**Kick-off: automated pipe vacuum blasting machine**

Maintenance contractors blast rusty 3 inch pipe by hand, under sheeting. They want a machine that closes round the pipe, blasts it all round, sucks back grit and dust, and moves itself along. The pipes are in place, so their ends can't be reached.

**The job**
- Steel pipe 88.9 mm outside, ±0.8 mm, at any slope up to vertical.
- Full coverage in one pass, at a speed adjustable from 0.10 to 0.18 m/min.
- Butt-weld caps up to 2 mm must pass.
- While working, it stays within 250 mm of the pipe's axis, because of neighbouring pipes.
- It must stop before it runs into a class 150 flange (ASME B16.5).
- If the air fails, it stays put, even on a dusty upright pipe.
- No electricity on the tool, and everything metal near the jets earthed.

**It connects to our base unit**
- Blast air under 5 bar, through 13 x 30 mm hose (150 mm bend radius) with G3/4 couplings.
- Suction hose of 63.5 mm bore, with up to 24 kPa of vacuum.
- Control air at 7 bar, through a 12.7 mm hose.
- The base unit has the dead man's handle, a vacuum switch and an air-piloted blast valve.
- Hoses run up to 50 m; allow 150 N of drag.

**Handling**
- At most 20 kg without pipe and supply hoses.
- Nozzles and blast hoses are changed on site with hand tools.

**Business**
- 40 machines a year.
- Works cost under €9,000 each, and no more than €10,000 of tooling in all.
- We build blasting equipment in small batches, with two fitters. Our suppliers take rigid pieces up to 400 mm long; anything longer costs far more.

Please come back with a layout, the holding and driving forces, and a frank list of what still needs testing.

# The design

**What the pipe asks for**

The hard case is an upright, dusty pipe. With 17 kg of tool, weight and hose drag come to 17 × 9.81 + 150 = 317 N. Each jet pushes back with about 22 N, which adds 4 × 22 × cos 48° = 59 N while blasting: 376 N. I take friction as 0.3 on dusty rust and 0.38 on ordinary rust. The pipe can't be threaded in, so everything round it must open.

**1. Four jets that sweep**

A jet at 62 mm from the steel cleans a track about 21 mm wide. Fixed jets would need 279 / 21, so 14 nozzles. A head that spins without end needs rotary joints round a pipe that they can't be slipped over. Four nozzles at 90° that swing 60° each way cover 120° each, an overlap of 30°, and the hoses only flex.

The nozzles lean 48° to the pipe and point forward, so the hoses leave rearward. With the 150 mm bend inside the branches and cuffs, the outermost cuff stands 180 + 46 = 226 mm from the axis.

**2. Stepping, not rolling**

Drive wheels would need 376 / 0.3 = 1,250 N pressing on them all the time, and a separate brake. A 40 mm wheel at 0.10 m/min turns at 0.8 rpm, which needs a large reduction. Two clamps that step along the pipe do the driving and the braking.

The step is 14 mm, so the 21 mm tracks overlap by a third. At 6 to 15 cycles a minute that gives 0.084 to 0.21 m/min. The stroke is built into the two cylinders, so nothing needs measuring.

**3. Clamps that springs close and air opens**

Air-closed clamps let go when the supply fails. A spring acting straight on a shoe at 750 N needs over 750 / 0.6 = 1,250 mm² of piston at 6 bar, a 40 mm bore. That is thicker than the 33 mm front plate.

So each lobe has a 27 mm piston and a bronze bell crank of 38 to 7.5 mm:
- Spring: (70.6 − 41.5) × 6.8 N/mm = 198 N.
- Opening: 573 mm² × 0.6 = 343 N, against 42.9 × 6.8 = 292 N of spring at full stroke; friction is to be tested.
- Each shoe presses with about 750 N after friction (estimate).
- Two shoes on their vees give about 1,515 N, which holds 575 N at 0.38 and 455 N at 0.3.

The springs hold the tool up, and pass a million strokes in 1,100 hours at full speed. Common spring wire would leave a fatigue margin of about 1.18, where 1.2 is usual. They are therefore wound from silicon-chrome-vanadium valve-spring wire of at least 2,050 MPa, and shot-peened. On the nominal pipe a shear of 796 ± 153 MPa stands against a shear strength of 1,374 MPa and an endurance of 651 MPa: 1 / (796/1,374 + 153/651) = 1.23. At the end of the take-up, 753 ± 196 MPa leaves only 1.18, so pads must be changed before they wear that far, or the spring redrawn for less stress. The coating is zinc flake, as plating can make such wire brittle.

The price is travel: the shoes open only 3.0 mm each, and the pads pass 94.1 mm. The largest pipe with 2 mm caps is 93.7 mm.

The clamps are horseshoes. Hinged ones would put a joint and a latch into the load path. The open pads stand 91.5 mm apart, so the feeder drops over the pipe.

**4. Feed weaker than the grip**

Two 32 mm cylinders with 12 mm rods pull with 2 × 691 mm² × 0.33 = 456 N at 3.3 bar, and push the open front clamp with about 190 N at 1.2 bar. A blocked feed alone then stalls before a clamp slips on ordinary rust. With the sweep's 315 N at the pipe it makes √(456² + 315²) = 554 N, over the 510 N left at the end of the take-up, so more grip is needed (see below). Two 12 mm rods in dry polymer bushes guide it.

**5. A sweep bearing that is open below**

A geared vane motor drives an 18-tooth pinion round a fixed bronze sector of a 120-tooth gear: 2.5 Nm × 6.67 × 0.85 = 14 Nm running, 21 Nm starting. If the chamber's 11.4 kg hung 50 mm off centre, that would take 5.6 Nm; the rest is for seals and hoses. At 75 rpm the chamber can turn at 67°/s, and the top speed needs 60°/s.

Rail and rotor are both horseshoes. At full sweep they share only about 168° of outer face, so a plain rim could slip off. The rail therefore has a hooked rim, running between two acetal rings.

**6. A chamber in halves, with the suction as its keel**

Two halves hinge on the far seam and latch on the near one. A safety catch and a pull-out pin back up the latches. Grit falls through windows of 75 x 40 and 44 x 40 mm into a duct below, which ends in a swivelling hose tail. Eight sprung ball units centre the chamber and give 4 mm at a weld. Slit rubber half rings seal on the pipe, doubled at the front where the jets point. Rubber liners take the rebound.

Air enters through a breather in each branch, which keeps grit out. A hose that bursts there vents toward the pipe.

**7. Air logic**

Two reversing valves at the ends of the sweep shift a clock valve. A clamp opens 0.3 s after the other has been let close, so that one always holds. Whether the springs close in that time is to be tested; if not, the delay must grow. While the tool works, motor, feed and clamps draw on one gallery behind a self-holding interlock valve. The dead man's handle, vacuum switch, shell valve, flange feelers or stall timer drop it. Motion and blast then stop, and both clamps close.

**Making 40 a year**

- **Shell, keel, handle, caps, tail:** sintered PA12, with walls mostly 4 to 6 mm thick. Moulds with slides for the branched shells alone would pass the €10,000. Each shell half and the keel are made in two lengths to stay under 400 mm, with glued laps. Sintered parts scatter, so the adapter's second dowel stands in a slot. Latches, hinges, handle and valve block screw into melted-in inserts.
- **Clamps, adapter, rail, shoes, valve block:** milled 6061-T6. Steel would weigh 2.9 times as much. Rail, shoes and pistons are hard-anodised.
- **Cranks, gear sector:** phosphor bronze, running against harder parts.
- **Pinion, guide rods, rod ends, sleeves:** turned 303 stainless.
- **Retainers, lids, seam plates:** laser-cut 304. Seals and liners are cut from sheet.
- **Cuffs, shoe pads:** moulded rubber, the only moulds.
- **Bought:** cylinders, motor, valves, ball units, nozzles, hoses, latches, hinges.

**Hoses and tubes**

Each blast hose is gripped from outside by six blunt screws at each end and butts on a rubber washer, so grit meets no metal in the nozzle holder. Hose and holder come out through the chamber. A plain lap liner would stand 2.5 mm in the way of the holder's flange, so it is notched 4 mm deep at each branch. Fourteen 4 mm tubes run along the hinge side. Nine loop to a comb on the far cylinder, with slack for the sweep. A spring finger and bonding leads earth the outer wipers' retainers and the clamps to the pipe; antistatic hoses earth the nozzles.

**Assembly**

1. Fit inserts, ball units and seals to the shell lengths.
2. Thread in hoses, fit nozzles, caps and cuffs; glue the lengths together, then the liners.
3. Add valve block and handle above, keel below; join the halves.
4. From the front, add adapter with motor, slide rings, rail and cover.
5. Cage each clamp spring between piston and cap on the bench, so that it goes in as one safe cartridge.
6. Add rear clamp with cylinders, then front clamp and nuts.
7. Run tubes, set throttles and timer, test every stop.

**Check against the brief**

- Pipe 88.9 ±0.8 mm: met; the pads grip from 87.4 mm, and open they drop over 89.7 mm with 1.8 mm to spare.
- Any slope: missed on an upright pipe (see below); climbing dusty ones is also to be tested.
- Full coverage: 30° and 7 mm of overlap; to be tested.
- 0.10 to 0.18 m/min: 0.084 to 0.21 by calculation; to be tested.
- 2 mm weld caps: missed at the balls, and to be tested at the clamps. On the largest pipe the open pads clear them by only 0.2 mm a side, and four sprung balls, with 200 N or more each, have to climb the weld at once. Upright, the feed has 456 − 376 = 80 N left against their 800 N, enough for a flank of 6°; on the level it has 456 − 150 − 59 = 247 N, enough for 17°. A 12 mm ball meets a cap 2 mm high and 12 mm wide at 29°. The balls need far softer springs, and it must be checked that these still centre the chamber.
- Within 250 mm: met, 226 mm.
- Flange stop: the feelers touch 4 mm before the plate reaches the studs; to be tested.
- Holding without air: met by calculation, 403 N for one clamp at the end of its take-up against 317 N; friction and shoe force are estimates, to be tested on a dusty pipe.
- No electricity: met.
- Everything metal near the jets earthed: missed. The four steel retainers of the grit seals and the eight ball units sit in plastic and have no bonding lead yet. Each needs one to the wiper retainer of its half, taken off behind the seals and led round the blast room, whose grit would cut it. The latches, catch, hinges and valve block outside need leads too.
- Base unit's connections: met, with G3/4 couplings, 150 mm hose bends, a 63.5 mm suction tail and a 12.7 mm control hose. At 24 kPa the keel's flat wall bears 0.5 × 0.024 × (68/4)² = 3.5 MPa, against some 45 MPa for PA12.
- 50 m of hose: to be tested. A 63.5 mm suction line leaves little to spare; long runs want a wider main line with a short 63.5 mm end.
- 20 kg: met, about 17 kg estimated.
- Nozzles changed on site: not shown; they unscrew into the open chamber, but their round heads need flats for a key. Blast hoses: met; the holder's flange reaches 2.5 mm over the lap liner's edge, and the 4 mm notch clears it by 1.5 mm.
- Rigid pieces under 400 mm: met, the longest is 347 mm.
- €9,000 and €10,000 of tooling: not costed. Sintered shells, cut sheet and stock valves serve both, but quotes must settle them before release, and a timed first build whether two fitters manage 40 a year.

Weak spots, with what must change:
- On dusty rust the grip only equals the feed's pull. Set it to 3 bar there (415 N); climbing needs 376 N plus the drag of seals and balls, and the sweep's torque loads the same grip, so even the nominal pipe leaves none: 14 Nm is 315 N at its face, and √(376² + 315²) = 491 N is over the 455 N there. If the sweep jams, the motor's 5 Nm at stall give 5 × 6.67 × 0.85 = 28 Nm, or 630 N, and √(376² + 630²) = 734 N is over even the 575 N of ordinary rust, so the tool can slip on any upright pipe, and without a line it falls. The rear clamp therefore has an M8 eye on its near lobe, for a fall-arrest line from above. Upright pipes are blasted upward, feeder first, which keeps the line clear of the sweeping hoses. Which arrester suits 17 kg, and how hard it catches, is to be tested. The line pulls square to the eye's shank, 18.5 mm out from the lobe, and lifting eyes are rated for little or nothing that way; whether eye and thread hold the catch is to be tested too. Both clamps still need more grip, from rougher pads or from larger pistons and springs in a thicker front clamp, to be worked out. The model that follows lacks that grip, the skirt, the softer balls, the nozzles' flats and the bonding leads named here and in the check, and all five hold up its release.
- The gap between the clamps is an open pinch point. A skirt on the rear clamp must cover it through the whole step. How it passes round the spring caps, which stand 14.5 mm out of the lobes, and leaves their screws in reach is to be worked out.
- Plain PA12 isn't for explosive atmospheres; those need a dissipative grade.

design.py (build123d, millimetres) builds the pieces and their assembly, and ends with product, the parts list, where each made piece names the folder of its shop programs. Its other words: bodies: what moves as one, the first standing still; joins: how the copies of a body hold; joints: a tree, each at 0 in the pose drawn; stops: copies that meet at the end of a range; loops: pins that close a linkage; couples: gears, screws, belts and cables; followers: pushed along until they touch; springs: their two ends; cables: drawn only; order: each copy with the way it comes from, and how far; show: about six seconds of the product at work; stands: false if it is held, hung or bolted down; mounted: what a wall, door or bench holds; along: threaded on before the wire is fixed; prop: only held or worked on; pushed: stays until it is moved on; yearly: how many are made in a year; spec: the ratings, loads, sizes and flows of such a product; drives: what moves each axis; tools: tool points with their payload. Part 1 of 5:

FILE: design.py
"""Air-driven, self-advancing vacuum blasting tool for 3 inch pipe.

X runs along the pipe toward the feeder, from the chamber's front face. Angles about the pipe count from the hinge seam (+Y), 90 at the top.
"""

from functools import cache
from itertools import accumulate
from math import acos, atan2, cos, degrees, hypot, radians, sin, sqrt, tan

from build123d import *


# Pipe
PIPE_D, PIPE_BORE, PIPE_REAR, PIPE_FRONT = 88.9, 70, -1068, 281

# Chamber
SHELL_R, SHELL_REAR = 88, -467
SHELL_BORE_R, THROAT_R, BULKHEAD_BORE_R = 82, 50, 58
SEAM = 1.25  # each half stands this far off the seam, on a 4 mm foam gasket
RIB_R, RIB_HEIGHT = 92, 5.5
PAD_Y = 90
LAP_X, LAP_LENGTH, LAP_ROOT, LAP_WALL, GLUE_GAP = -298, 24, 8, 6, 0.1  # each half is sintered in two lengths
LAP_SCREW_X, LAP_GLUE_X = -291, -281
BAND_X, BAND_RISE, BAND_ANGLE = (-365, -320), 1, 20
GROOVE_X, GROOVE_W, GROOVE_DEPTH = -15, 2, 1
LABEL_X, LABEL_ANGLES, LABEL_DEPTH = (-272, -54), (34, 64), 0.8
BULKHEAD, REAR_BULKHEAD_X, FRONT_BULKHEAD_X, FRONT_WALL = 9, -434, -165, 12
QUARTERS = {1: (45, 135), -1: (225, 315)}  # the angles of the branches in the upper and the lower half
GUIDE_X, GUIDE_D, GUIDE_LENGTH, GUIDE_SEAT_R = (-446, -60), 20, 28, 53  # sprung ball transfer units
GUIDE_BALL, GUIDE_FLANGE, GUIDE_NOSE, GUIDE_SCREW = 12, 1.5, 4, 14.5
SEAL_T, SEAL_BORE_R, SEAL_R, RETAINER_T = 3, 43.5, 81.5, 2
SLIT_W, SLIT_R, SLIT_ANGLES = 0.5, 56, [15 * (k + 0.75) for k in range(11)]  # the lip is a row of flaps; turned over, a seal covers the slits of the next
WIPER_R = 87
SEAL_SCREW_R, SEAL_SCREW_ANGLES = 66, (12, 64, 116, 168)
EARTH_ANGLE, EARTH_REACH, EARTH_W, EARTH_T = 138, 80, 9, 0.5
LINER_T, LINER_X = 4, (LAP_X + LAP_LENGTH, FRONT_BULKHEAD_X - 2 * SEAL_T - RETAINER_T)
BLAST_LINER_X = (REAR_BULKHEAD_X + BULKHEAD + SEAL_T + RETAINER_T, LAP_X - LAP_ROOT)  # as thick as the lap, so that no step faces the rebound
JET_WINDOW_X, JET_WINDOW_HALF = (-401, -321), 22
LAP_LINER_X = (JET_WINDOW_X[1] + 1, LINER_X[0])
LAP_NOTCH = 4  # lets a nozzle holder's flange out past the lap liner
GASKET_T, GASKET_EDGE = 4, 89
LINER_START, LINER_SPAN, LINER_NOTCH = 6, 179.5, 13.5  # degrees; each liner laps over one seam and shields its gasket
EARTH_FOOT, EARTH_BEND_R, EARTH_TIP_R, EARTH_PRELOAD = 6, 2, 4, 8  # the last in degrees
INSERT_DEPTH = 7
SWITCH_AT, SWITCH_D, SWITCH_LENGTH = (-146, -74), 8, 16  # shell-closed valve
TUBE_HOLES, TUBE_HOLE_D = ((-147, 46), (-138, 52), (-146, 57)), 6  # X and angle
LANE_R, LANE_ANGLES = 90.5, [25.2 + 2.8 * k for k in range(15)]  # the earth lead and the air tubes side by side on the barrel
CLIPS = ((-240, 0), (-192, 0), (-70, 13))  # X and the first lane that each holds
COMB_T, COMB_R, COMB_ANGLE, COMB_PITCH, COMB_HOLES, LEAD_D = 6, (101.5, 107), 39, 3.1, 10, 2.5  # holds the sweep's loop of tubes on the feeder

# Branches, caps and cuffs
BRANCH_SLOPE, BRANCH_AIM_X, BRANCH_R, BRANCH_BEND, BRANCH_END_X = 48, -289, 180, 50, -477
BRANCH_HALF, BRANCH_CORNER, BRANCH_ROOF, BRANCH_BLEND = 39.5, 21, 7, 7
BRANCH_SEAM, BRANCH_SEAM_START, BRANCH_SEAM_DEPTH = 14, 90, 0.7
BRANCH_WALL = 4
BRANCH_RUN = BRANCH_R / sin(radians(BRANCH_SLOPE))
BRANCH_KNEE_X = BRANCH_AIM_X - BRANCH_R / tan(radians(BRANCH_SLOPE))
LUGS, LUG_D, LUG_LENGTHS = ((2, 44), (2, -44), (-42, 20), (-42, -20)), 20, (22, 22, 12, 12)
LUG_RECESS = (12, 3)  # in the front of each short lug
GUSSET_X, GUSSET_SLOPE, GUSSET_HALF, GUSSET_ROOF = -301, 25, 28, 12
BREATHER_AT, BREATHER_D, BREATHER_HEIGHT, BREATHER_BORE = 215, 20, 14, 12
AIR_SLOT_R, AIR_SLOT_HALF = (28, 34), 35
CAP_T, CAP_SPIGOT_D, CAP_SPIGOT, CAP_BORE = 8, 72, 14, 62
CAP_WALL, CAP_GRIP, CAP_HOLE_EDGE, CAP_VENT_D = 3, 0.3, 1, 5  # the cap is closed round the hose, and vents the cuff toward the pipe
CUFF_R, CUFF_PITCH, CUFF_RIBS, CUFF_GROOVE, CUFF_FIRST, CUFF_LENGTH = 46, 24, 6, 3.5, 6, 176
CUFF_WALL, CUFF_GRIP, CAP_BEAD = 2.5, 0.4, 0.8
HOSE_D, HOSE_END_X, HOSE_LIFT = 30, {1: -866, -1: -895}, {1: 8, -1: 0}  # upper and lower tails
AXIS_HEIGHT = CUFF_R + BRANCH_R * sin(radians(QUARTERS[1][0]))
HOSE_BORE, HOSE_BEND, HOSE_BEND_AT = 13, 150, 197  # 1/2 inch blast hose
COUPLING_AF, COUPLING_HEX, COUPLING_D, COUPLING_LENGTH, COUPLING_SOCKET, COUPLING_GROOVE, COUPLING_FLAT = 38, 24, 40, 50, 26, 13, 30

# Nozzles, measured along the branch from the pipe's axis
NOZZLE_TIP, NOZZLE_LENGTH, NOZZLE_HEAD, NOZZLE_D, NOZZLE_THROAT = 122, 45, 28, 24, 6.4
NOZZLE_THREAD, NOZZLE_PITCH, NOZZLE_CORE = 19.05, 2.54, 16.5  # 3/4-10 UNC
HOLDER_FACE = NOZZLE_TIP + NOZZLE_HEAD
HOLDER_FLANGE_D, HOLDER_FLANGE, HOLDER_D, HOLDER_LENGTH, HOLDER_FLOOR = 54, 4, 37, 46, 16.5
HOLDER_SCREW_R, VANE_ANGLES, VANE_T, HUB_D, HUB_LENGTH, HUB_PLAY = 22.5, (90, 210, 330), 9, 45, 14, 0.4
WASHER_T, HOSE_PLAY, HOSE_SCREW_AT, HOSE_SCREW_SINK = 3.5, 0.2, 15, 0.3  # holder and coupling grip the hose from outside and butt it on a washer
HOSE_SCREW_D, HOSE_SCREW_HEAD, HOSE_SCREW_LENGTH = 2.9, 5.5, 6.5  # they end in the cover and plies, 5 mm short of the bore
HOSE_SCREW_ANGLES = range(0, 360, 60)  # none stands on the outside of the bend
HOSE_SEAT = HOLDER_FACE + HOLDER_FLOOR + WASHER_T

# Keel, which is the suction duct
KEEL_TOP, KEEL_HALF, KEEL_EDGE, KEEL_CHAMFER = -89, 38, 7, 11
KEEL_NOSE, KEEL_WAIST, KEEL_BELLY = -98, -122, -171
KEEL_X = (-8, -90, -125, -240, -312, -470)
KEEL_WALL, KEEL_JOINT_X, KEEL_LAP = 4, -228, 12  # sintered in two lengths
KEEL_LAP_GAP = 0.3  # all round the lap, for primer and glue
KEEL_WINDOWS, KEEL_WINDOW_W, DRAIN_X, DRAIN_D = ((-405, -330), (-222, -178)), 40, (GUIDE_X[0], -124), 10  # both guide rooms are under suction
KEEL_SCREWS, KEEL_SEAT = ((GUIDE_X[0], -16), (GUIDE_X[0], 16), (-144, 0), (-104, 0)), -81.5
KEEL_LAND, KEEL_EAR_X, KEEL_EAR_Z, KEEL_EAR_T = KEEL_HALF + 1.5, -207, -85.5, 2.5
WEAR_PAD, WEAR_PADS = (65, 54), ((-428, KEEL_BELLY), (-363, KEEL_BELLY), (-194, KEEL_WAIST))  # on the keel's floor under the windows
SOCKET_Z, SOCKET_D, SOCKET_BORE, SOCKET_END_X, SOCKET_DEPTH = -127, 73, 64, -575, 45
TAIL_D, TAIL_BORE, TAIL_LENGTH, TAIL_BARBS, TAIL_COLLAR = 63.5, 56, 45, 3, (93, 5)  # for 2 1/2 inch suction hose of 63.5 bore under a hose clip
HOSE_CATCH_ANGLE, HOSE_CATCH_X, HOSE_CATCH_SEAT, HOSE_CATCH_PIVOT, HOSE_CATCH_LIFT = 125, (-538, -552), 41, (-15, 3.5), 13

# Handle: each station is the rear edge, the front edge and the thickness of the strap, on the latch side
HANDLE = (((-364, -116, 89), (-335, -85, 58), 17), ((-325, -95, 141), (-283, -88, 117), 15), ((-299, -76, 175), (-267, -78, 153), 17),
          ((-289, -47, 195), (-257, -55, 183), 24), ((-290, 0, 198), (-256, 0, 194), 26))
HANDLE_EDGE, HANDLE_SECTIONS, GRIP_SEAMS, NOSE_PAD = 4, 21, (7, 13), (-456, 34, 12, 4)
FOOT_HEIGHT, FOOT_SCREWS, FOOT_SCREW_SIDE, FOOT_SEAT = 53, (117, 139), -6, 61
SLEEVE_D, SLEEVE_FLANGE = 8, (11.5, 1)
WEB = ((-482, -9, 190), (-292, -55, 192), (-335, -85, 125))
WEB_T, NOSE_LOW, NOSE_LENGTH, HAND_HOLE_X = 7, 172, 26, -348

# Valve block
DECK_Z, DECK_X, DECK_HALF, DECK_T = 117, (-462, -324), 20, 6
BLOCK_X, BLOCK_HALF, BLOCK_T = (-514, -314), 20, 18
BLOCK_SCREW_X, VALVE_SCREW_Y = (-334, -445), 14
VALVE_X, VALVE_W, VALVE_H = {"front": -324, "rear": -344, "feed": -364, "sweep": -384, "interlock": -404}, 19, 19
HUNG_X = {"clock": -476, "stall": -498}  # two more valves hang under the block's rear end
RELEASE_X, RELEASE_L, REGULATOR_X, REGULATOR_L, STOP_VALVE_X, STOP_VALVE_L, TALL_VALVE_H, TALL_VALVE_BEVEL = -428, 26, -457, 30, -494, 42, 34, 9
RELEASE_LEVER, RELEASE_TURN = (8, 4, 14, 5), 90  # its hub, and its arm's width, length and thickness
STOP_SCREW_X = (-480, -508)
STEM_D, STEM_BORE, STEM_LENGTH, STEM_Z = 6, 4, 12, 10  # plug-in stems carry the air from the stop valve to the interlock valve
GALLERY_D = 8.8  # drilled through from both ends
EIGHTH_D, EIGHTH_PITCH, PLUG_LENGTH = 9.7, 0.907, 8  # G1/8 and R1/8
VALVE_PORT_D, VALVE_SEAL, VALVE_SCREW_SEAT, VALVE_TAP = 4, (8, 1.15), 14, 7
CONTROL_HOSE_BORE = 8
INLET_X, INLET_Z, INLET_D, CONTROL_HOSE_D, CONTROL_HOSE_END_X, TOGGLE_X = (-517, -483), 179.5, 19, 12.7, -776, -497
STOP_STROKE, START_STROKE = 2.5, 2

# Seam hardware
LATCH_X, CATCH_X = (-416, -150), -219
LATCH_PIVOT, LATCH_TRUNNION, LATCH_BAR = (7, -14), (6, -25), (5, 17)  # height over the pad, Z
LATCH_RELIEF = ((0, -30), (0, -47), (11, -58), (26, -58), (26, -30))  # room for the rear latch in the branch beside it
LATCH_SCREW_Z, KEEPER_SCREWS = (-32.5, -41), ((-5.5, 30), (5.5, 30))
CATCH_PIVOT, CATCH_SCREWS, CATCH_PLATE_SCREWS = (5, -36), ((-17, -31), (17, -31)), ((-7, 22), (7, 22), (0, 10))
CATCH_PLATE_W, CATCH_PLATE_Z, CATCH_WINDOW, CATCH_PLAY = 27, (-28, 28), (14, -24, -14), 1.5
CATCH_RISE, CATCH_LIFT = 4, 22  # the plate stands outside the pivot, so a load draws the tooth in
PLATE_T, PLATE_SCREW_X, PLATE_SCREW_Z = 4, (-79, -53, -35), 15.5
STUD_PLATE = ((-89, 7.5), (-21.5, 7.5), (-9, 18), (-30, 24), (-66, 25.5), (-88, 21))
HOOK_PLATE = ((-89, -7), (-47, -7), (-47, 2.9), (-36, 2.9), (-35, 7), (-21, 7), (-7, 18.5), (3, 18.5), (11, 13), (11, 7.6), (-2, 7.6), (-2, -18), (-10, -23), (-26, -25.5), (-64, -27), (-88, -22))
PLATE_CURVE, STUD_X, STUD_Z, STUD_D = 60, -42, 7, 8
LOCK_PIN_X, LOCK_PIN_D, LOCK_PIN_DEPTH = 6, 6, 16
DETENT_R, DETENT_D = 67, 8  # the lock pin's ball springs out into this hole
HINGE_X, HINGE_Y, HINGE_LENGTH, HINGE_T, HINGE_SCREWS, OPENING = (-441, -205), 98, 44, 3, ((-12, 18), (12, 18)), 100

# Rotor and sweep bearing; their angles count from the middle of the horseshoe
FEEDER_ANGLE, SWEEP_HALF, PARK = 126, 60, 18
MOUTH_HALF, MOUTH_FLARE = 51, 27
COVER_R, COVER_T, COVER_X, COVER_HALF = 84, 1.5, (0.5, 56.5), 103
SCALE_SLOT, SCALE_X, SCALE_W, SCALE_TICKS, TICK_LENGTH = (17, 54), 17, 5, (24, 32, 40, 48), 5
TICK_X = SCALE_X - (SCALE_W + TICK_LENGTH) / 2 - 1
FOOT_SLOT, FOOT_SLOT_X, SCREW_SLOT, SCREW_SLOT_X = (24, 37), 50, (82, 95.5), 18
ROTOR_R = COVER_R - COVER_T
ADAPTER_BORE_R, ADAPTER_T, ADAPTER_HEIGHT, WALL_R, WALL_ANGLES, POST_D = 52, 12, 33, 72, (57, 101), 10
ADAPTER_SCREW_R, ADAPTER_SCREW_ANGLES = 66, (-76, -36, 36, 76)
ADAPTER_PIN_ANGLES, RAIL_PIN_ANGLES, GEAR_PIN_ANGLES, PIN_DEPTH, PIN_PLAY = (-56, 56), (-52, 27), (-45, 45), 6, 0.03  # dowels on the screws' circles
BARREL_PIN_HOLE, BARREL_PIN_SLOT = 5.1, 6.5  # the adapter's near dowel stands in a hole, the far one in a slot that points at it
RING_SCREW_R, RING_SCREW_ANGLES = 77, (-86, -63, -14, 14, 63, 86)
RING_SLEEVE_D, RING_SLEEVE_BORE, RING_SLEEVE_FLANGE, RING_SLEEVE_SEAT = 6, 4.1, (8.6, 1), 1.5
RAIL_X, RAIL_FLANGE, RAIL_LIP, RAIL_HUB_R, RAIL_LIP_R, RAIL_R, RUN = 40, 7, 3, 64, 68.5, 72, 0.15
RAIL_SCREW_R, RAIL_SCREW_ANGLES = 60, (-66, -14, 14, 40, 66)
REAR_RING_BORE_R, FRONT_RING_BORE_R, FRONT_RING_END_X, TONGUE = 62.5, 64.5, 57, 2.7
MODULE, PINION_TEETH, GEAR_TEETH, GEAR_SPAN, BACKLASH = 1, 18, 120, 29, 0.1
GEAR_X, GEAR_FACE, GEAR_HUB_R, GEAR_SCREW_R, GEAR_SCREW_ANGLES = 20, 12, 58.5, 54.8, (-82, -68, 68, 82)
STOP_PIN_R, STOP_PIN_D, STOP_PIN_HOLE, STOP_PIN_DEPTH = 55.5, 4, 3.97, 8.5  # pressed into an undersize reamed hole; it meets the gear's screw heads
MOTOR_R = MODULE * (PINION_TEETH + GEAR_TEETH) / 2
MOTOR_D, MOTOR_LENGTH, MOTOR_NOSE, SHAFT_D, SHAFT_FLAT, PINION_HUB_D, PINION_X = 25, 120, 20, 8, 3.5, 15, 12.5
KEY_W, KEY_LENGTH, KEY_X, KEY_SEAT, KEYWAY_TOP = 2, 14, 24, 2.8, 5  # DIN 6885
SADDLE_Z, SADDLE_Y, SADDLE_SCREWS, SADDLE_SEAT_R = 89, (-22, 9), ((43, 27), (6, -15)), 86.5
SADDLE_RIB_X, SADDLE_RIB_Y = (48, 52), -31  # beside the near foot
REVERSER_X, REVERSER_PORT, REVERSER_PITCH, REVERSER_Z = (10.5, 42.5), 11, 19, 99
PLUNGER_Z, PLUNGER_D, PLUNGER_LENGTH, PLUNGER_STROKE, VALVE_FACE = 94.5, 4, 6.5, 2.5, -7  # the stroke outlasts the hard stop
LEVER_PIVOT_X, LEVER_T, LEVER_Z, LEVER_TIP_X, LEVER_TIP_T, LEVER_SWING, LEVER_SCREW = 26.5, 6, (91, 100), 88, 9, 7.5, (64, 96)

# Clamps: U along the horseshoe's middle, V toward a lobe, depth from the faces that meet
REAR_CLAMP_X, REAR_CLAMP_T, CLAMP_GAP, FRONT_CLAMP_T = 58, 49, 2, 33
FRONT_CLAMP_X = REAR_CLAMP_X + REAR_CLAMP_T + CLAMP_GAP
CLAMP_R, CLAMP_BORE_R, CREASE_V, JAW_U = 84, 54, 72, -3
CREASE_R = 6.5
JAW_TIP, JAW_TILT, JAW_FACE = (-50, 78), 18, 71
LOBE = ((21, 141), (0, 152))
ROD_AT = (-8, 129)
STEP = 14  # a jet's track is 21 mm wide, so the rings overlap by a third
GUIDE_ROD_TAP, ROD_END_THREAD = 11.5, 14
GUIDE_RODS, GUIDE_ROD_D, GUIDE_ROD_SEAT, GUIDE_ROD_LENGTH, BUSH_D, BUSH_LENGTH = ((55, -35), (37, 53)), 12, 20, 68, 14, 25
CYLINDER_D, CYLINDER_LENGTH, CYLINDER_CAP, CYLINDER_PORTS, CYLINDER_CLOCK = 41, 144, 36, (13, 122), 22
CYLINDER_BORE, CYLINDER_PISTON, PISTON_ROD_D = 32, (-102, 14), 12  # rod M10 x 1.25
SPIGOT_D, SPIGOT_LENGTH, CYLINDER_SCREW_R, CYLINDER_TAP, CYLINDER_SCREW_SINK = 18, 2, 14.5, 8, 5.5  # two M5 in each end face
ROD_END_D, ROD_END_LENGTH, ROD_END_COLLAR, ROD_END_SEAT, ROD_END_TAP = 14, 43, 22, 6, 14
ROD_END_FLATS, ROD_END_PLAY = 17, 0.15  # the flats lie in a pocket of the front clamp, which holds them against the nut's torque
PISTON_ROD_FLATS = (10, 7)  # across and long; a spanner reaches them with the feed out
STROKE_VALVE_ANGLE, STROKE_VALVE_BODY, STROKE_VALVE_BAND, STROKE_VALVE_PORT = -60, (12, 12, 22), (8, 0.6), 10  # on the far cylinder
BORE_ALONG, BORE_DEPTH, BORE_D, BORE_LEVEL, BORE_CHAMFER = 38, 67, 27, 17.4, 0.5
RELIEF_D, RELIEF_DEPTH, RELIEF_LEAD = 28, 43.8, 30  # the O-ring passes the crank's slot without touching
PIVOT_AT, PIVOT_D, PIVOT_DEPTH, KNOCK_OUT_D, CRANK_BORE, VENT_AT, VENT_D = (-8, 69), 6, 30.2, 4, 6.05, 11, 5
CRANK_LONG, CRANK_SHORT, CRANK_HUB_D, CRANK_NOSE, CRANK_ARM, CRANK_T = 38, 7.5, 10, 8, (7, 4), 17.3
CRANK_SET = 1.5  # the arm's neck is set off its nose, clear of the piston's land
CRANK_ROOM_SET = 2  # the crank's room is set off the pivot, and so breaks into the bore only at its relief
CRANK_LEAN, CRANK_OPEN, CRANK_TAKE_UP = 14, 23.3, 6  # degrees: as it stands on this pipe, to open, and on for a thin pipe or worn pads
SHOE_HALF, SHOE_STEM, SHOE_BACK, SHOE_TOP, SHOE_T, VEE = 16, (-2.5, 12), 52, 75.5, 25.3, 8
SHOE_RELIEF = (2, 1)  # the notch's opening and closing flanks clear the crank's blends
SHOE_PAD, SHOE_PAD_LENGTH, SHOE_PAD_T, SHOE_PAD_R, SHOE_BITE = (1, 13), 21, 4, 2.2, 0.4
SHOE_PAD_SINK, SHOE_PAD_RAMP = 1.8, (2.5, 1.5)  # each pad is let into its shoe, and ramped at both ends
LID, LID_T, LID_SCREWS = ((23, 61), (23, 76), (18, 84), (9, 112), (-21, 116), (-29, 104), (-29, 72), (-12, 61)), 2.5, ((17.5, 68), (-23, 77))
CRANK_FLOOR, SHOE_FLOOR, CORNER_R, SLIDE = 20, 28, 3.2, 0.05
PISTON_LENGTH, PISTON_SKIRT, PISTON_NOTCH_FLOOR, ORING_AT, ORING_GROOVE = 36.1, 3, 3.5, 31.4, (22.9, 3.3)
NOTCH_LAND, NOTCH_RELIEF, PISTON_STEM = 4.5, 42, (10, 8)  # beside its land the notch falls away from the crank's arm
SPRING_WIRE, SPRING_D, SPRING_COILS, SPRING_FREE = 2.8, 27, 6.5, 70.6  # SiCrV valve-spring wire of at least 2,050 MPa, shot-peened, ends closed and ground, zinc-flake coated
SPRING_PILOT_D, SPRING_SINK = 20.8, 1.7  # the spring sits on a step round the piston's back
SPRING_CAP_D, SPRING_CAP_H, SPRING_CAP_BORE, SPRING_CAP_ROOM, SPRING_CAP_FLANGE, SPRING_CAP_SCREW = 31, 14.5, 27.6, 13.3, 4, (9, 17.5)
SPRING_CAP_CHAMFER = 1  # the cap's rim stands out under the lobe, to give the spring its travel
CAGE_D, CAGE_LENGTH, CAGE_WELL_D, CAGE_BOSS_D = 5, 20, 9, 13  # a shoulder screw keeps the spring caged between piston and cap
PORT_AT, PILOT_DEPTH, REAR_PORT_AT = (74.5, -8), 77.5, (68.3, -1)  # along the piston's bore and across it
PILOT_D, FITTING_ROOM, COLLET_BAY = 7, 9, ((33.5, 70.5), 14)
TUBE_WAY_R, TUBE_WAY_W, TUBE_WAY_DEPTH, TUBE_WAY_END, TUBE_D = 77.5, 8.5, 10, 63, 4
TUBE_BAY = ((38.5, 69), (30.5, 98), (-7, 101), (-7, 86), (26, 60.5))  # where the tubes leave the rear clamp's groove
FEELER_AT, FEELER_SPLAY, FEELER_TURN, FEELER_REACH, FEELER_D = (12, -32), 18, 60, 28, 4.4  # its place along the piston's bore and across it
FEELER_VALVE_D, FEELER_VALVE_LENGTH, FEELER_PLAY, FEELER_TUBE_WAY = 8, 31, 0.1, 6.5
FRONT_TUBE_BOW, FEELER_LOOP_X, TUBE_BEND = (-8, 126, 56), 22, 14  # slack for the step: X, radius and angle of a bow's crown, and X of a loop's
LOBE_SCREW_V, LOBE_SCREW_X, CROWN_SCREW_ANGLE, EDGE_SCREW_DEPTH, PARK_SCREW_X = 107, 64, -10, 27.5, 71.5
EYE_ALONG, EYE_THREAD, EYE_COLLAR, EYE_RING, EYE_TAP = 0.45, 13, (20, 6), (28, 8), 13.5  # M8, for the fall-arrest line
TERMINAL_T, TERMINAL_MOUTH = 0.8, (13, 0, 2)  # ring terminals of the earth leads
RING_TAP, SADDLE_TAP, RAIL_TAP, LID_TAP, SPRING_CAP_TAP, EDGE_TAP, PORT_TAP, PLUG_TAP, CAGE_TAP = 11.5, 9.1, 10.5, 6.5, 9.5, 7.5, 6, 9.5, 7.2  # depths of threads
RING_SCREW_SINK, RAIL_SCREW_SINK, GUIDE_SCREW_SINK = 3.5, 18, 7
TAP_PITCH = {3: 0.5, 4: 0.7, 5: 0.8, 6: 1, 8: 1.25, 10: 1.25, 20: 1.5}
LEAD_IN = 0.4

UP = (Align.CENTER, Align.CENTER, Align.MIN)
DOWN = (Align.CENTER, Align.CENTER, Align.MAX)
CUT = Mode.SUBTRACT
X, Y, Z = Vector(1, 0, 0), Vector(0, 1, 0), Vector(0, 0, 1)


def polar(r, angle):
    return r * cos(radians(angle)), r * sin(radians(angle))


def around(x, r, angle):
    """A point at a radius and an angle about the pipe."""
    return Vector(x, *polar(r, angle))


def facing(point, way):
    return Location(Plane(point, z_dir=way))


def pegs(places, d, length, mode=Mode.ADD):
    """Round bosses or holes that run down from each place."""
    with Locations(*places):
        Cylinder(d / 2, length, align=DOWN, mode=mode)


def tapped(places, d, length):
    """Blind threads, drilled three pitches deeper."""
    pegs(places, d, length, CUT)
    pegs(places, d - TAP_PITCH[d], length + 3 * TAP_PITCH[d], CUT)


def seated(places, d, depth, reamed=False):
    """Blind seats with a lead-in; a reamed one ends in a step, where the reamer stops short of the floor."""
    pegs(places, d, depth, CUT)
    if reamed:
        pegs(places, round(d - 0.2, 1), depth + 0.5, CUT)
    with Locations(*places):
        Cone(d / 2, d / 2 + LEAD_IN, LEAD_IN, align=DOWN, mode=CUT)


def slotted(plane, length, width, depth):
    """A blind slot along the plane's X, with a lead-in."""
    with BuildSketch(plane, mode=Mode.PRIVATE) as slot:
        SlotOverall(length, width)
    with BuildSketch(plane, mode=Mode.PRIVATE) as mouth:
        SlotOverall(length + 2 * LEAD_IN, width + 2 * LEAD_IN)
    extrude(slot.sketch, -depth, mode=CUT)
    extrude(mouth.sketch, -LEAD_IN, taper=45, mode=CUT)


def brick(xs, ys, zs, mode=Mode.ADD):
    with Locations((sum(xs) / 2, sum(ys) / 2, sum(zs) / 2)):
        Box(abs(xs[1] - xs[0]), abs(ys[1] - ys[0]), abs(zs[1] - zs[0]), mode=mode)


def outline(points, plane=Plane.XY, r=0):
    with BuildSketch(plane) as sketch:
        with BuildLine():
            Polyline(*points, close=True)
        make_face()
        if r:
            fillet(sketch.vertices(), r)
    return sketch.sketch


def rounded(plane, w, h, r):
    with BuildSketch(plane) as sketch:
        RectangleRounded(w, h, r)
    return sketch.sketch


def hexagon(plane, af):
    with BuildSketch(plane) as sketch:
        RegularPolygon(af / 2, 6, major_radius=False)
    return sketch.sketch


def turned(points, mode=Mode.ADD):
    """Revolves (radius, height) points about Z."""
    revolve(outline(points, Plane.XZ), Axis.Z, mode=mode)


def arc_band(r0, r1, a0, a1, plane=Plane.XY):
    with BuildSketch(plane) as sketch:
        with BuildLine():
            outer = CenterArc((0, 0), r1, a0, a1 - a0)
            inner = CenterArc((0, 0), r0, a0, a1 - a0)
            Line(outer @ 0, inner @ 0)
            Line(outer @ 1, inner @ 1)
        make_face()
    return sketch.sketch


def sleeve(xs, r0, r1, a0, a1, mode=Mode.ADD):
    """Part of a tube about the pipe."""
    extrude(arc_band(r0, r1, a0, a1, Plane.YZ.offset(xs[0])), xs[1] - xs[0], dir=X, mode=mode)


def wire_form(points, d, r):
    """Round wire through the points, bent to a radius."""
    with BuildLine() as line:
        FilletPolyline(*points, radius=r)
    path = line.wire()
    return Solid.sweep(Face(Wire.make_circle(d / 2, Plane(path @ 0, z_dir=path % 0))), path)


# ---------------------------------------------------------------- chamber

def along_branch(s):
    """The plane across a branch, s from the pipe's axis: X sideways, Y outward, Z up the branch."""
    way = Vector(*polar(1, 180 - BRANCH_SLOPE), 0)
    return Plane(Vector(BRANCH_AIM_X, 0, 0) + way * s, x_dir=Z, z_dir=way)


def branch_end(x):
    return Plane((x, BRANCH_R, 0), x_dir=Z, z_dir=-X)


def spun(angle):
    return Rot(angle, 0, 0)


def branch_section(plane, wall=0):
    half = BRANCH_HALF - wall
    eave = half - half * tan(radians(BRANCH_ROOF))
    with BuildSketch(plane) as sketch:
        with BuildLine():
            Polyline((half, 0), (half, eave), (0, half), (-half, eave), (-half, 0))
            ThreePointArc((-half, 0), (0, -half), (half, 0))
        make_face()
        fillet(sketch.vertices().filter_by(lambda v: abs(v.Y - eave) < 0.01), BRANCH_CORNER - wall)
    return sketch.sketch


def along_duct(section, start, end_x):
    """Carries a section up a branch, round its knee and rearward."""
    tangent = BRANCH_BEND * tan(radians(BRANCH_SLOPE / 2))
    knee = BRANCH_KNEE_X - tangent
    with BuildPart() as part:
        extrude(section(along_branch(BRANCH_RUN - tangent)), BRANCH_RUN - tangent - start, dir=-along_branch(0).z_dir)
        revolve(section(branch_end(knee)), Axis((knee, BRANCH_R - BRANCH_BEND, 0), -Z), BRANCH_SLOPE)
        extrude(section(branch_end(knee)), knee - end_x, dir=-X)
    return part.part


@cache
def branch(wall=0):
    """A branch's outer body, or with a wall its duct."""
    return along_duct(lambda plane: branch_section(plane, wall), THROAT_R, BRANCH_END_X - wall)


def branch_seam(side):
    """One of the two V-grooves along a branch's outer face."""
    floor, rise = BRANCH_HALF - BRANCH_SEAM * tan(radians(BRANCH_ROOF)) - BRANCH_SEAM_DEPTH, 2 * BRANCH_SEAM_DEPTH
    vee = [(side * BRANCH_SEAM + across, floor + out) for across, out in ((0, 0), (rise, rise), (-rise, rise))]
    return along_duct(lambda plane: outline(vee, plane), BRANCH_SEAM_START, BRANCH_END_X - 1)


def lug_places(x):
    return [branch_end(x).location * Pos(side, out) * Rot(0, 0, degrees(atan2(-out, -side))) for out, side in LUGS]


def lug(length):
    """The long ones are blind and domed, the short ones bored through."""
    with BuildPart() as part:
        Cylinder(LUG_D / 2, length, align=DOWN)
        fillet(part.edges().sort_by(Axis.Z)[0], 4.5 if length > LUG_D else 1)
    return part.part


def gusset():
    """The roofed wedge from a branch's outer face down to the shell."""
    plane = Plane((GUSSET_X, SHELL_R, 0), x_dir=Z, z_dir=(*polar(1, 180 - GUSSET_SLOPE), 0))
    eave = -GUSSET_HALF * tan(radians(GUSSET_ROOF))
    with BuildPart() as part:
        extrude(outline([(0, 0), (-GUSSET_HALF, eave), (-GUSSET_HALF, -12), (GUSSET_HALF, -12), (GUSSET_HALF, eave)], plane), 36, dir=plane.z_dir)
    return part.part


def holder_screw_places():
    return [along_branch(HOLDER_FACE).location * Pos(*polar(HOLDER_SCREW_R, a)) * Rot(180, 0, 0) for a in VANE_ANGLES]


@cache
def branch_shell():
    """A branch with its lugs and the ribbed wall that carries the nozzle holder.

    Air is drawn in by the breather and the wall's slots, which keeps grit out; a burst hose or a blocked suction vents the same way, toward the pipe."""
    wall, breather = along_branch(HOLDER_FACE + HOLDER_FLANGE), along_branch(BREATHER_AT).location * facing((0, -BRANCH_HALF - BREATHER_HEIGHT, 0), -Y)
    with BuildPart() as part:
        add(branch())
        root, xs = SHELL_R - 0.5, (SHELL_REAR + 2, LAP_X - 2)
        sleeve(xs, THROAT_R / 2, root, -38, 38)
        fillet([e for e in part.edges() if abs(hypot(e.center().Y, e.center().Z) - root) < 0.01 and abs(e.center().Z) < BRANCH_HALF + 1 and xs[0] + 1 < e.center().X < xs[1] - 1], BRANCH_BLEND)
        add([branch_seam(1), branch_seam(-1)], mode=CUT)
        add([gusset(), *[place * lug(length) for place, length in zip(lug_places(BRANCH_END_X), LUG_LENGTHS)]])
        pegs([breather], BREATHER_D, BREATHER_HEIGHT + BRANCH_WALL)
        hollow((SHELL_REAR, 0), SHELL_R - 2)
        add(branch(BRANCH_WALL), mode=CUT)
        with BuildSketch(wall):
            Circle(HUB_D / 2)
            for angle in VANE_ANGLES:
                Rectangle(BRANCH_HALF - BRANCH_WALL / 2, VANE_T, rotation=angle, align=(Align.MIN, Align.CENTER))
        extrude(amount=HUB_LENGTH)
        extrude(branch_section(wall, BRANCH_WALL / 2), BRANCH_WALL, dir=wall.z_dir)
        for angle in VANE_ANGLES:
            extrude(arc_band(*AIR_SLOT_R, angle + 60 - AIR_SLOT_HALF, angle + 60 + AIR_SLOT_HALF, wall), BRANCH_WALL, dir=wall.z_dir, mode=CUT)
        pegs([wall.offset(HUB_LENGTH).location], HOLDER_D + HUB_PLAY, HUB_LENGTH, CUT)
        pegs([breather], BREATHER_BORE, BREATHER_HEIGHT + 2 * BRANCH_WALL, CUT)
        pegs([p * Pos(0, 0, -HOLDER_FLANGE) for p in holder_screw_places()], 2.8, 11, CUT)
        pegs(lug_places(BRANCH_END_X), 3.3, min(LUG_LENGTHS), CUT)
        pegs([place * Pos(0, 0, LUG_RECESS[1] - length) for place, length in zip(lug_places(BRANCH_END_X), LUG_LENGTHS) if length < LUG_D], *LUG_RECESS, CUT)
    return part.part


def foot_place(angle, s, height):
    """A place over an upper branch's outer face, on the line of the handle's screws."""
    side = 1 if angle > 90 else -1
    return spun(angle) * along_branch(s).location * Pos(side * FOOT_SCREW_SIDE, height, 0) * Rot(-90, 0, 0)


def near_pad(x, z, height=0):
    return facing((x, -PAD_Y - height, z), -Y)


def far_pad(x, z, height=0):
    return facing((x, PAD_Y + height, z), Y)


def pad_holes(side):
    """The places of a half's inserts along both seams, by what they hold."""
    return {"latch": [near_pad(x + dx, z) for x in LATCH_X for dx, z in (KEEPER_SCREWS if side > 0 else [(0, z) for z in LATCH_SCREW_Z])],
            "catch": [near_pad(CATCH_X + dx, z, CATCH_RISE * (side > 0)) for dx, z in (CATCH_PLATE_SCREWS if side > 0 else CATCH_SCREWS)],
            "plate": [near_pad(x, side * PLATE_SCREW_Z) for x in PLATE_SCREW_X],
            "hinge": [far_pad(x + dx, side * z) for x in HINGE_X for dx, z in HINGE_SCREWS]}


def seal_screw_angles(side):
    return [a + (0 if side > 0 else 180) for a in SEAL_SCREW_ANGLES]


def seam_features(side, x0, x1):
    """Ribs along both seams, broken by the flat pads for latches, catch and hinges."""
    near, far, catch = -PAD_Y, PAD_Y, (-PAD_Y - CATCH_RISE, 28, 28) if side > 0 else (-PAD_Y, 44, 42)
    pads = [(x, near, 30, 37 if side > 0 else 47) for x in LATCH_X] + [(x, far, 48, 29) for x in HINGE_X] + [(CATCH_X, *catch)]
    brick((x0, min(x1, STUD_X - 6)), (-RIB_R, -SHELL_R + 2), (0, side * RIB_HEIGHT))
    brick((x0, x1), (SHELL_R - 2, RIB_R), (0, side * RIB_HEIGHT))
    for x, y, length, reach in pads:
        if x0 < x < x1:
            face = rounded(Plane((x, y, side * (reach - 5) / 2), x_dir=X, z_dir=(0, y, 0)), length, reach + 5, 4)
            extrude(face, 3, mode=CUT)
            extrude(face, -20)


def shell_tube(side, x0, x1):
    a0 = 0 if side > 0 else 180
    sleeve((x0, x1), THROAT_R, SHELL_R, a0, a0 + 180)
    seam_features(side, x0, x1)
    if side < 0:
        brick((x0, min(x1, KEEL_X[0])), (-KEEL_LAND, KEEL_LAND), (KEEL_TOP, -THROAT_R))


def hollow(xs, r=SHELL_BORE_R):
    pegs([facing((xs[1], 0, 0), X)], 2 * r, xs[1] - xs[0], CUT)


def guide_places(side, x):
    return [Location(Plane(around(x, GUIDE_SEAT_R, a), x_dir=X, z_dir=-around(0, 1, a))) for a in QUARTERS[side]]


def guide_screw_places(side, x):
    return [place * Pos(0, way * GUIDE_SCREW) for place in guide_places(side, x) for way in (1, -1)]


def guide_outline(d, plane=Plane.XY):
    """A ball unit's flange, or its boss, with two ears."""
    with BuildSketch(plane) as sketch:
        Circle(d / 2)
        SlotCenterToCenter(2 * GUIDE_SCREW, 8, rotation=90)
    return sketch.sketch


def keel_ear_places(y):
    return [facing((KEEL_EAR_X, way * y, KEEL_EAR_Z), Y * way) for way in (1, -1)]


def finish_shell(side, x0, x1, guide_x, seal_faces):
    """What all four shell sections share: guide bosses, screw holes and the seam face; the lower two also get the suction windows."""
    for place in guide_places(side, guide_x):
        extrude(guide_outline(GUIDE_D + 6, Plane(place)), GUIDE_SEAT_R - SHELL_BORE_R - 1)
    seated(guide_places(side, guide_x), GUIDE_D + 0.3, GUIDE_LENGTH + 0.5)
    pegs(guide_screw_places(side, guide_x), 2.3, 10, CUT)
    pegs([facing(around(x, SEAL_SCREW_R, a), X * way) for x, way in seal_faces for a in seal_screw_angles(side)], 2.8, BULKHEAD, CUT)
    pegs([p for group in pad_holes(side).values() for p in group if x0 < p.position.X < x1], 5, INSERT_DEPTH, CUT)
    if side < 0:
        seats = [Pos(x, y, KEEL_SEAT) for x, y in KEEL_SCREWS if x0 < x < x1]
        pegs(seats, 12, 3)
        pegs([seat * Pos(0, 0, 4) for seat in seats], 9, 4, CUT)
        pegs(seats, 4.5, KEEL_SEAT - KEEL_TOP, CUT)
        suction_windows(x0, x1, KEEL_TOP, -SHELL_BORE_R + 8)
    brick((SHELL_REAR - 20, 1), (-200, 200), (side * SEAM, -side * 60), CUT)


def suction_windows(x0, x1, z0, z1):
    with BuildSketch(Plane.XY.offset(z0), mode=Mode.PRIVATE) as windows:
        for a, b in KEEL_WINDOWS:
            if x0 < a < x1:
                with Locations(((a + b) / 2, 0)):
                    RectangleRounded(b - a, KEEL_WINDOW_W, 12)
        with Locations(*[(x, 0) for x in DRAIN_X if x0 < x < x1]):
            Circle(DRAIN_D / 2)
    extrude(windows.sketch, z1 - z0, mode=CUT)


def lap_screw_places(side):
    return [facing(around(LAP_SCREW_X, SHELL_R - 2.5, a), around(0, 1, a)) for a in QUARTERS[side]]


def block_screw_places(z):
    return [Pos(x, y, z) for x in BLOCK_SCREW_X for y in (-VALVE_SCREW_Y, VALVE_SCREW_Y)]


def latch_relief(wall=0):
    with BuildPart() as part:
        with BuildSketch(Plane.YZ.offset(LATCH_X[0])):
            add(outline([(-PAD_Y - height, z) for height, z in LATCH_RELIEF]))
            if wall:
                offset(amount=wall, kind=Kind.INTERSECTION)
        extrude(amount=13.5 + wall, both=True)
    return part.part


def manifold(side):
    """The rear length of a chamber half, with two branches."""
    a0 = 0 if side > 0 else 180
    with BuildPart() as part:
        shell_tube(side, SHELL_REAR, LAP_X)
        for a in (0, 180 - BAND_ANGLE):
            sleeve(BAND_X, SHELL_BORE_R, SHELL_R + BAND_RISE, a0 + a, a0 + a + BAND_ANGLE)
        if side > 0:
            brick(DECK_X, (-DECK_HALF, DECK_HALF), (DECK_Z - DECK_T, DECK_Z))
            extrude(outline([(DECK_X[0], 80), (DECK_X[1] - 4, 80), (DECK_X[1], DECK_Z - DECK_T), (DECK_X[0], DECK_Z - DECK_T)], Plane.XZ), 4, both=True)
            pegs(block_screw_places(DECK_Z), 12, 12)
        add([branch(BRANCH_WALL).rotate(Axis.X, a, transform=True) for a in QUARTERS[side]], mode=CUT)
        add([branch_shell().rotate(Axis.X, a, transform=True) for a in QUARTERS[side]])
        if side > 0:
            for a in QUARTERS[side]:
                s = sum(FOOT_SCREWS) / 2
                foot = Solid.make_loft([rounded(Plane(foot_place(a, s, height)), w, l, 4).wire() for height, w, l in ((BRANCH_HALF - 8, 44, 66), (FOOT_HEIGHT, 30, 52))])
                add(foot - branch(BRANCH_WALL / 2).rotate(Axis.X, a, transform=True))
            pegs([foot_place(a, s, FOOT_HEIGHT) for a in QUARTERS[side] for s in FOOT_SCREWS], 7, 13.5, CUT)
            pegs(block_screw_places(DECK_Z), 5, 9, CUT)
        else:
            add(latch_relief(3.5) & branch(BRANCH_WALL / 2).rotate(Axis.X, QUARTERS[side][0], transform=True))
            add(latch_relief(), mode=CUT)
        hollow((SHELL_REAR, LAP_X), BULKHEAD_BORE_R)
        hollow((SHELL_REAR + BULKHEAD, REAR_BULKHEAD_X))
        hollow((REAR_BULKHEAD_X + BULKHEAD, LAP_X + LAP_LENGTH))
        sleeve((LAP_X - LAP_ROOT, LAP_X), SHELL_BORE_R - LAP_WALL, SHELL_BORE_R + 1, a0, a0 + 180)
        sleeve((LAP_X, LAP_X + LAP_LENGTH), SHELL_BORE_R - LAP_WALL, SHELL_BORE_R - GLUE_GAP, a0, a0 + 180)
        pegs(lap_screw_places(side), 2.3, SHELL_R - SHELL_BORE_R + LAP_WALL, CUT)
        finish_shell(side, SHELL_REAR, LAP_X, GUIDE_X[0], ((SHELL_REAR, -1), (REAR_BULKHEAD_X + BULKHEAD, 1)))
        if side > 0:
            pegs([facing(around(SHELL_REAR, SEAL_SCREW_R, EARTH_ANGLE), -X)], 2.8, BULKHEAD, CUT)
    return part.part


def make_upper_manifold():
    return manifold(1)


def make_lower_manifold():
    return manifold(-1)


def label_recess(angle):
    """A shallow round-ended panel in the barrel, centred on that angle."""
    half = SHELL_R * sin(radians(LABEL_ANGLES[1] - LABEL_ANGLES[0]) / 2)
    with BuildPart() as part:
        with BuildSketch(Plane(around(sum(LABEL_X) / 2, 70, angle), x_dir=X, z_dir=around(0, 1, angle))):
            SlotOverall(LABEL_X[1] - LABEL_X[0], 2 * half)
        extrude(amount=SHELL_R - 70 + 1)
        hollow((LABEL_X[0] - 1, LABEL_X[1] + 1), SHELL_R - LABEL_DEPTH)
    return part.part


def rotor_place(x, r, angle):
    return facing(around(x, r, 90 + angle), X)

def barrel(side):
    """The front length of a chamber half: the rebound room, and ahead of its seal the dry room."""
    front, a0 = (0, 0) if side > 0 else (-0.5, 180)
    with BuildPart() as part:
        shell_tube(side, LAP_X, front)
        label = sum(LABEL_ANGLES) / 2
        add([label_recess(side * a) for a in ((180 - label,) if side > 0 else (label, 180 - label))], mode=CUT)
        sleeve((GROOVE_X - GROOVE_W, GROOVE_X), SHELL_R - GROOVE_DEPTH, SHELL_R + 0.2, *((4, 180) if side > 0 else (180, 242)), CUT)
        extrude(outline([(x, side * z) for x, z in ((STUD_PLATE[0][0] + 1, 0), (-9, 0), *STUD_PLATE[2:])], Plane.XZ.offset(PAD_Y)), 12, dir=Y)
        hollow((LAP_X, FRONT_BULKHEAD_X))
        hollow((LAP_X, -FRONT_WALL), BULKHEAD_BORE_R)
        hollow((FRONT_BULKHEAD_X + BULKHEAD, -FRONT_WALL))
        brick((SWITCH_AT[0] - 10.5, SWITCH_AT[0] + 7), (SWITCH_AT[1] - 9, SWITCH_AT[1] + 7), (0, side * 12))
        laps = lap_screw_places(side)
        pegs(laps, 3.2, 6, CUT)
        pegs([Pos(LAP_GLUE_X - LAP_SCREW_X, 0, 0) * place for place in laps], 4, 6, CUT)  # the lap's glue is injected here
        for place, a in zip(laps, QUARTERS[side]):
            extrude(rounded(Plane(place.position + X * (LAP_GLUE_X - LAP_SCREW_X) / 2, x_dir=X, z_dir=around(0, 1, a)), LAP_GLUE_X - LAP_SCREW_X + 8, 8, 3.9), 4, mode=CUT)
        if side > 0:
            pegs([rotor_place(0, MOTOR_R, 0)], MOTOR_D + 0.6, FRONT_WALL, CUT)
            pegs([rotor_place(0, ADAPTER_SCREW_R, a) for a in ADAPTER_SCREW_ANGLES], 6, 10, CUT)
            far, near = (rotor_place(0, ADAPTER_SCREW_R, a) for a in ADAPTER_PIN_ANGLES)
            seated([near], BARREL_PIN_HOLE, PIN_DEPTH + 1)
            slotted(Plane(far.position, x_dir=near.position - far.position, z_dir=X), BARREL_PIN_SLOT, BARREL_PIN_HOLE, PIN_DEPTH + 1)
            pegs([near_pad(STUD_X, STUD_Z)], STUD_D + 2 * GLUE_GAP, INSERT_DEPTH, CUT)
            pegs([Pos(*SWITCH_AT, 13)], SWITCH_D + 2 * GLUE_GAP, 13, CUT)
            pegs([facing(around(x, SHELL_R + 1, a), around(0, 1, a)) for x, a in TUBE_HOLES], TUBE_HOLE_D, 8, CUT)
            for x, lane in CLIPS:
                sleeve((x - 4, x + 4), SHELL_R - 1, SHELL_R + TUBE_D + 3, LANE_ANGLES[lane] - 3.2, LANE_ANGLES[-1] + 3.2)
                sleeve((x - 4, x + 4), SHELL_R, SHELL_R + TUBE_D + 1, LANE_ANGLES[lane] - 1.7, LANE_ANGLES[-1] + 1.7, CUT)
        else:
            pegs(keel_ear_places(KEEL_LAND), 2.3, 9, CUT)
        finish_shell(side, LAP_X, front, GUIDE_X[1], ((FRONT_BULKHEAD_X, -1),))
    return part.part


def make_upper_barrel():
    return barrel(1)


def make_lower_barrel():
    return barrel(-1)


def hose_in_cap():
    """Where the hose's bend crosses the middle of the cap's wall; Z points along the hose."""
    centre = along_branch(HOSE_BEND_AT).origin - Vector(*polar(HOSE_BEND, 90 - BRANCH_SLOPE))
    angle = degrees(acos((BRANCH_END_X + CAP_WALL / 2 - centre.X) / HOSE_BEND))
    return branch_end(BRANCH_END_X).location.inverse() * facing(centre + Vector(*polar(HOSE_BEND, angle)), Vector(*polar(1, angle + 90)))


@cache
def make_branch_cap():
    """Its wall grips the hose and keeps the chamber's suction off the soft cuff."""
    with BuildPart() as part:
        extrude(branch_section(Plane.XY), CAP_T)
        lugs = [Pos(side, out, CAP_T) for out, side in LUGS]
        pegs(lugs, LUG_D, CAP_T)
        top, r = CAP_T + CAP_SPIGOT, CAP_SPIGOT_D / 2
        turned([(0, CAP_T), (r, CAP_T), (r, top - 6), (r + CAP_BEAD, top - 5.2), (r + CAP_BEAD, top - 4), (r - 1, top), (0, top)])
        extrude(branch_section(Plane.XY, BRANCH_WALL + 0.25), -CAP_WALL)
        pegs([Pos(0, 0, top)], CAP_BORE, top, CUT)
        with Locations(hose_in_cap()):
            Cylinder(HOSE_D / 2 - CAP_GRIP, HOSE_D, mode=CUT)
        fillet(part.edges().filter_by(GeomType.ELLIPSE), CAP_HOLE_EDGE)
        pegs([facing((0, -BRANCH_HALF, CAP_T / 2), -Y)], CAP_VENT_D, BRANCH_HALF, CUT)
        pegs(lugs, 4.5, CAP_T, CUT)
        pegs(lugs, 8.6, 3.5, CUT)
    return part.part


def cuff_line(wall):
    """The cuff's outside, or with a wall its inside, from the mouth to the neck on the hose."""
    mouth, neck = CAP_SPIGOT_D / 2 - CUFF_GRIP + CUFF_WALL - wall, HOSE_D / 2 - CUFF_GRIP + CUFF_WALL - wall
    crest, root = CUFF_R - wall, CUFF_R - CUFF_GROOVE - wall
    points = [(mouth, 0), (mouth, CUFF_FIRST + wall * 0.4), (crest, CUFF_FIRST + 10 + wall * 0.4)]
    for k in range(1, CUFF_RIBS):
        z = CUFF_FIRST + k * CUFF_PITCH
        points += [(crest, z - 3 - wall * 0.4), (root, z - 0.5 - wall * 0.4), (root, z + 0.5 + wall * 0.4), (crest, z + 4 + wall * 0.4)]
    shoulder = CUFF_FIRST + CUFF_RIBS * CUFF_PITCH - 8
    return points + [(crest, shoulder - wall * 0.3), (crest - 8, shoulder + 12 - wall * 0.5), (neck + 3, CUFF_LENGTH - 9 - wall * 0.8), (neck, CUFF_LENGTH - 6 - wall * 0.4), (neck, CUFF_LENGTH)]


@cache
def make_cuff():
    with BuildPart() as part:
        turned(cuff_line(0) + cuff_line(CUFF_WALL)[::-1])
    return part.part


def keel_body(wall=0):
    """The keel's outer body, or with a wall its duct."""
    nose, step, waist, neck, belly, rear = KEEL_X
    top = KEEL_TOP - wall
    front = [(step - 22, top), (step - 22, KEEL_NOSE - 9)] if wall else [(nose, top), (nose, KEEL_NOSE), (step, KEEL_NOSE)]
    bends = [(waist - wall / 2, KEEL_WAIST + wall), (neck - wall / 3, KEEL_WAIST + wall), (belly - wall / 3, KEEL_BELLY + wall)]
    with BuildPart() as part:
        with BuildSketch(Plane.XZ) as side:
            add(outline([*front, *bends, (rear + wall, KEEL_BELLY + wall), (rear + wall, top)]))
            for point, r in zip(bends, (20 - wall, 60 + wall, 40 - wall)):
                fillet(side.vertices().sort_by_distance((*point, 0))[0], r)
        extrude(amount=KEEL_HALF - wall, both=True)
        fillet([e for e in part.edges() if e.bounding_box().size.Y < 0.01 and e.bounding_box().size.X > 1 and e.center().Z < top - 1], KEEL_EDGE - wall)
        for way in (1, -1):
            cut = KEEL_CHAMFER + wall * 0.6
            corner = [(way * (KEEL_HALF - wall - cut - 1), top + 1), (way * (KEEL_HALF - wall + 1), top + 1), (way * (KEEL_HALF - wall + 1), top - cut - 1)]
            extrude(outline(corner, Plane.YZ.offset(rear - 1)), LAP_X - rear + 2 * wall, dir=X, mode=CUT)
    return part.part


def hose_catch_place(x, height=0):
    way = around(0, 1, HOSE_CATCH_ANGLE)
    return Location(Plane(Vector(x, 0, SOCKET_Z) + way * (HOSE_CATCH_SEAT + height), x_dir=X, z_dir=way))


@cache
def keel():
    mouth = facing((SOCKET_END_X, 0, SOCKET_Z), -X)
    with BuildPart() as part:
        add(keel_body())
        pegs([mouth], SOCKET_D, KEEL_X[-1] - SOCKET_END_X + 1)
        with Locations(hose_catch_place(sum(HOSE_CATCH_X) / 2)):
            Box(40, 18, 8, align=DOWN)
        add(keel_body(KEEL_WALL), mode=CUT)
        pegs([mouth], SOCKET_BORE, SOCKET_DEPTH, CUT)
        pegs([mouth], SOCKET_BORE - 5, KEEL_X[-1] - SOCKET_END_X + 2 * KEEL_WALL, CUT)
        with Locations(mouth):
            Cone(SOCKET_BORE / 2, SOCKET_BORE / 2 + 1.5, 1.5, align=DOWN, mode=CUT)
        ears = keel_ear_places(KEEL_LAND + 0.2 + KEEL_EAR_T)
        for ear in ears:
            y = ear.position.Y
            brick((KEEL_EAR_X - 4, KEEL_EAR_X + 4), (y, y * (KEEL_HALF - 2) / abs(y)), (KEEL_TOP - 5, KEEL_TOP))
            brick((KEEL_EAR_X - 4, KEEL_EAR_X + 4), (y, y - KEEL_EAR_T * y / abs(y)), (KEEL_TOP, KEEL_EAR_Z))
        pegs(ears, 8, KEEL_EAR_T)
        pegs(ears, 3.2, KEEL_EAR_T, CUT)
        bosses = [Pos(x, y, KEEL_TOP) for x, y in KEEL_SCREWS]
        pegs(bosses, 10, 12)
        pegs(bosses, 3.3, 10, CUT)
        pegs([hose_catch_place(x) for x in HOSE_CATCH_X], 2.3, 8, CUT)
        suction_windows(SOCKET_END_X, 0, KEEL_TOP - KEEL_WALL - 1, KEEL_TOP)
    return part.part


def keel_lap(grow=0):
    """The lip by which the front length of the keel enters the rear one."""
    w, h = 2 * KEEL_HALF - KEEL_WALL + 2 * grow, KEEL_TOP - KEEL_WAIST - KEEL_WALL + 2 * grow
    return rounded(Plane((KEEL_JOINT_X, 0, (KEEL_TOP + KEEL_WAIST) / 2), x_dir=Y, z_dir=X), w, h, 4 + grow)


def make_rear_keel():
    with BuildPart() as part:
        add(keel())
        split(bisect_by=Plane.YZ.offset(KEEL_JOINT_X), keep=Keep.BOTTOM)
        extrude(keel_lap(KEEL_LAP_GAP), -KEEL_LAP / 2 - KEEL_LAP_GAP, mode=CUT)
    return part.part


def make_front_keel():
    with BuildPart() as part:
        add(keel())
        split(bisect_by=Plane.YZ.offset(KEEL_JOINT_X), keep=Keep.TOP)
        extrude(keel_lap(), -KEEL_LAP / 2)
        add(keel_body(KEEL_WALL) & extrude(keel_lap(), -KEEL_LAP, mode=Mode.PRIVATE), mode=CUT)
    return part.part


def make_suction_tail():
    """It swivels in the keel's socket, and the catch rides over its collar; Z = 0 is the socket's mouth."""
    plug, bore, r, (collar, t) = SOCKET_BORE / 2 - 0.25, TAIL_BORE / 2, TAIL_D / 2, TAIL_COLLAR
    pitch = TAIL_LENGTH / (TAIL_BARBS + 1)
    barbs = [point for k in range(1, TAIL_BARBS + 1) for point in ((r, t + k * pitch), (r + 1, t + k * pitch))]
    with BuildPart() as part:
        turned([(bore + 1.5, 2 - SOCKET_DEPTH), (plug - 0.8, 2 - SOCKET_DEPTH), (plug, 4 - SOCKET_DEPTH), (plug, 0), (collar / 2 - 2, 0), (collar / 2, t - 1.5), (collar / 2, t), (r, t),
                *barbs, (r - 1, t + TAIL_LENGTH), (bore, t + TAIL_LENGTH), (bore, 12 - SOCKET_DEPTH)])
    return part.part


@cache
def make_wear_pad():
    with BuildPart() as part:
        extrude(rounded(Plane.XY, *WEAR_PAD, 3), LINER_T)
    return part.part


def handle_strap():
    """The arch from foot to foot, lofted between its rear and front edges."""
    stations = [*HANDLE, *[((a[0], -a[1], a[2]), (b[0], -b[1], b[2]), t) for a, b, t in HANDLE[-2::-1]]]
    middles = [(Vector(a) + Vector(b)) / 2 for a, b, _ in stations]
    run = [0, *accumulate((b - a).length for a, b in zip(middles, middles[1:]))]
    rails = [Edge.make_spline([Vector(station[k]) if k < 2 else Vector(s, station[2], 0) for station, s in zip(stations, run)], parameters=run) for k in range(3)]
    sections = []
    for k in range(HANDLE_SECTIONS):
        rear, front, gauge = (Vector(rail.geom_adaptor().Value(run[-1] * k / (HANDLE_SECTIONS - 1))) for rail in rails)
        across, way = (front - rear).normalized(), rails[0].tangent_at(rear) + rails[1].tangent_at(front)
        plane = Plane((rear + front) / 2, x_dir=across, z_dir=way - across * way.dot(across))
        sections.append(rounded(plane.shift_origin(plane.origin + plane.y_dir * gauge.Y / 2), (front - rear).length, gauge.Y, HANDLE_EDGE * gauge.Y / HANDLE[0][2]))
    return sections
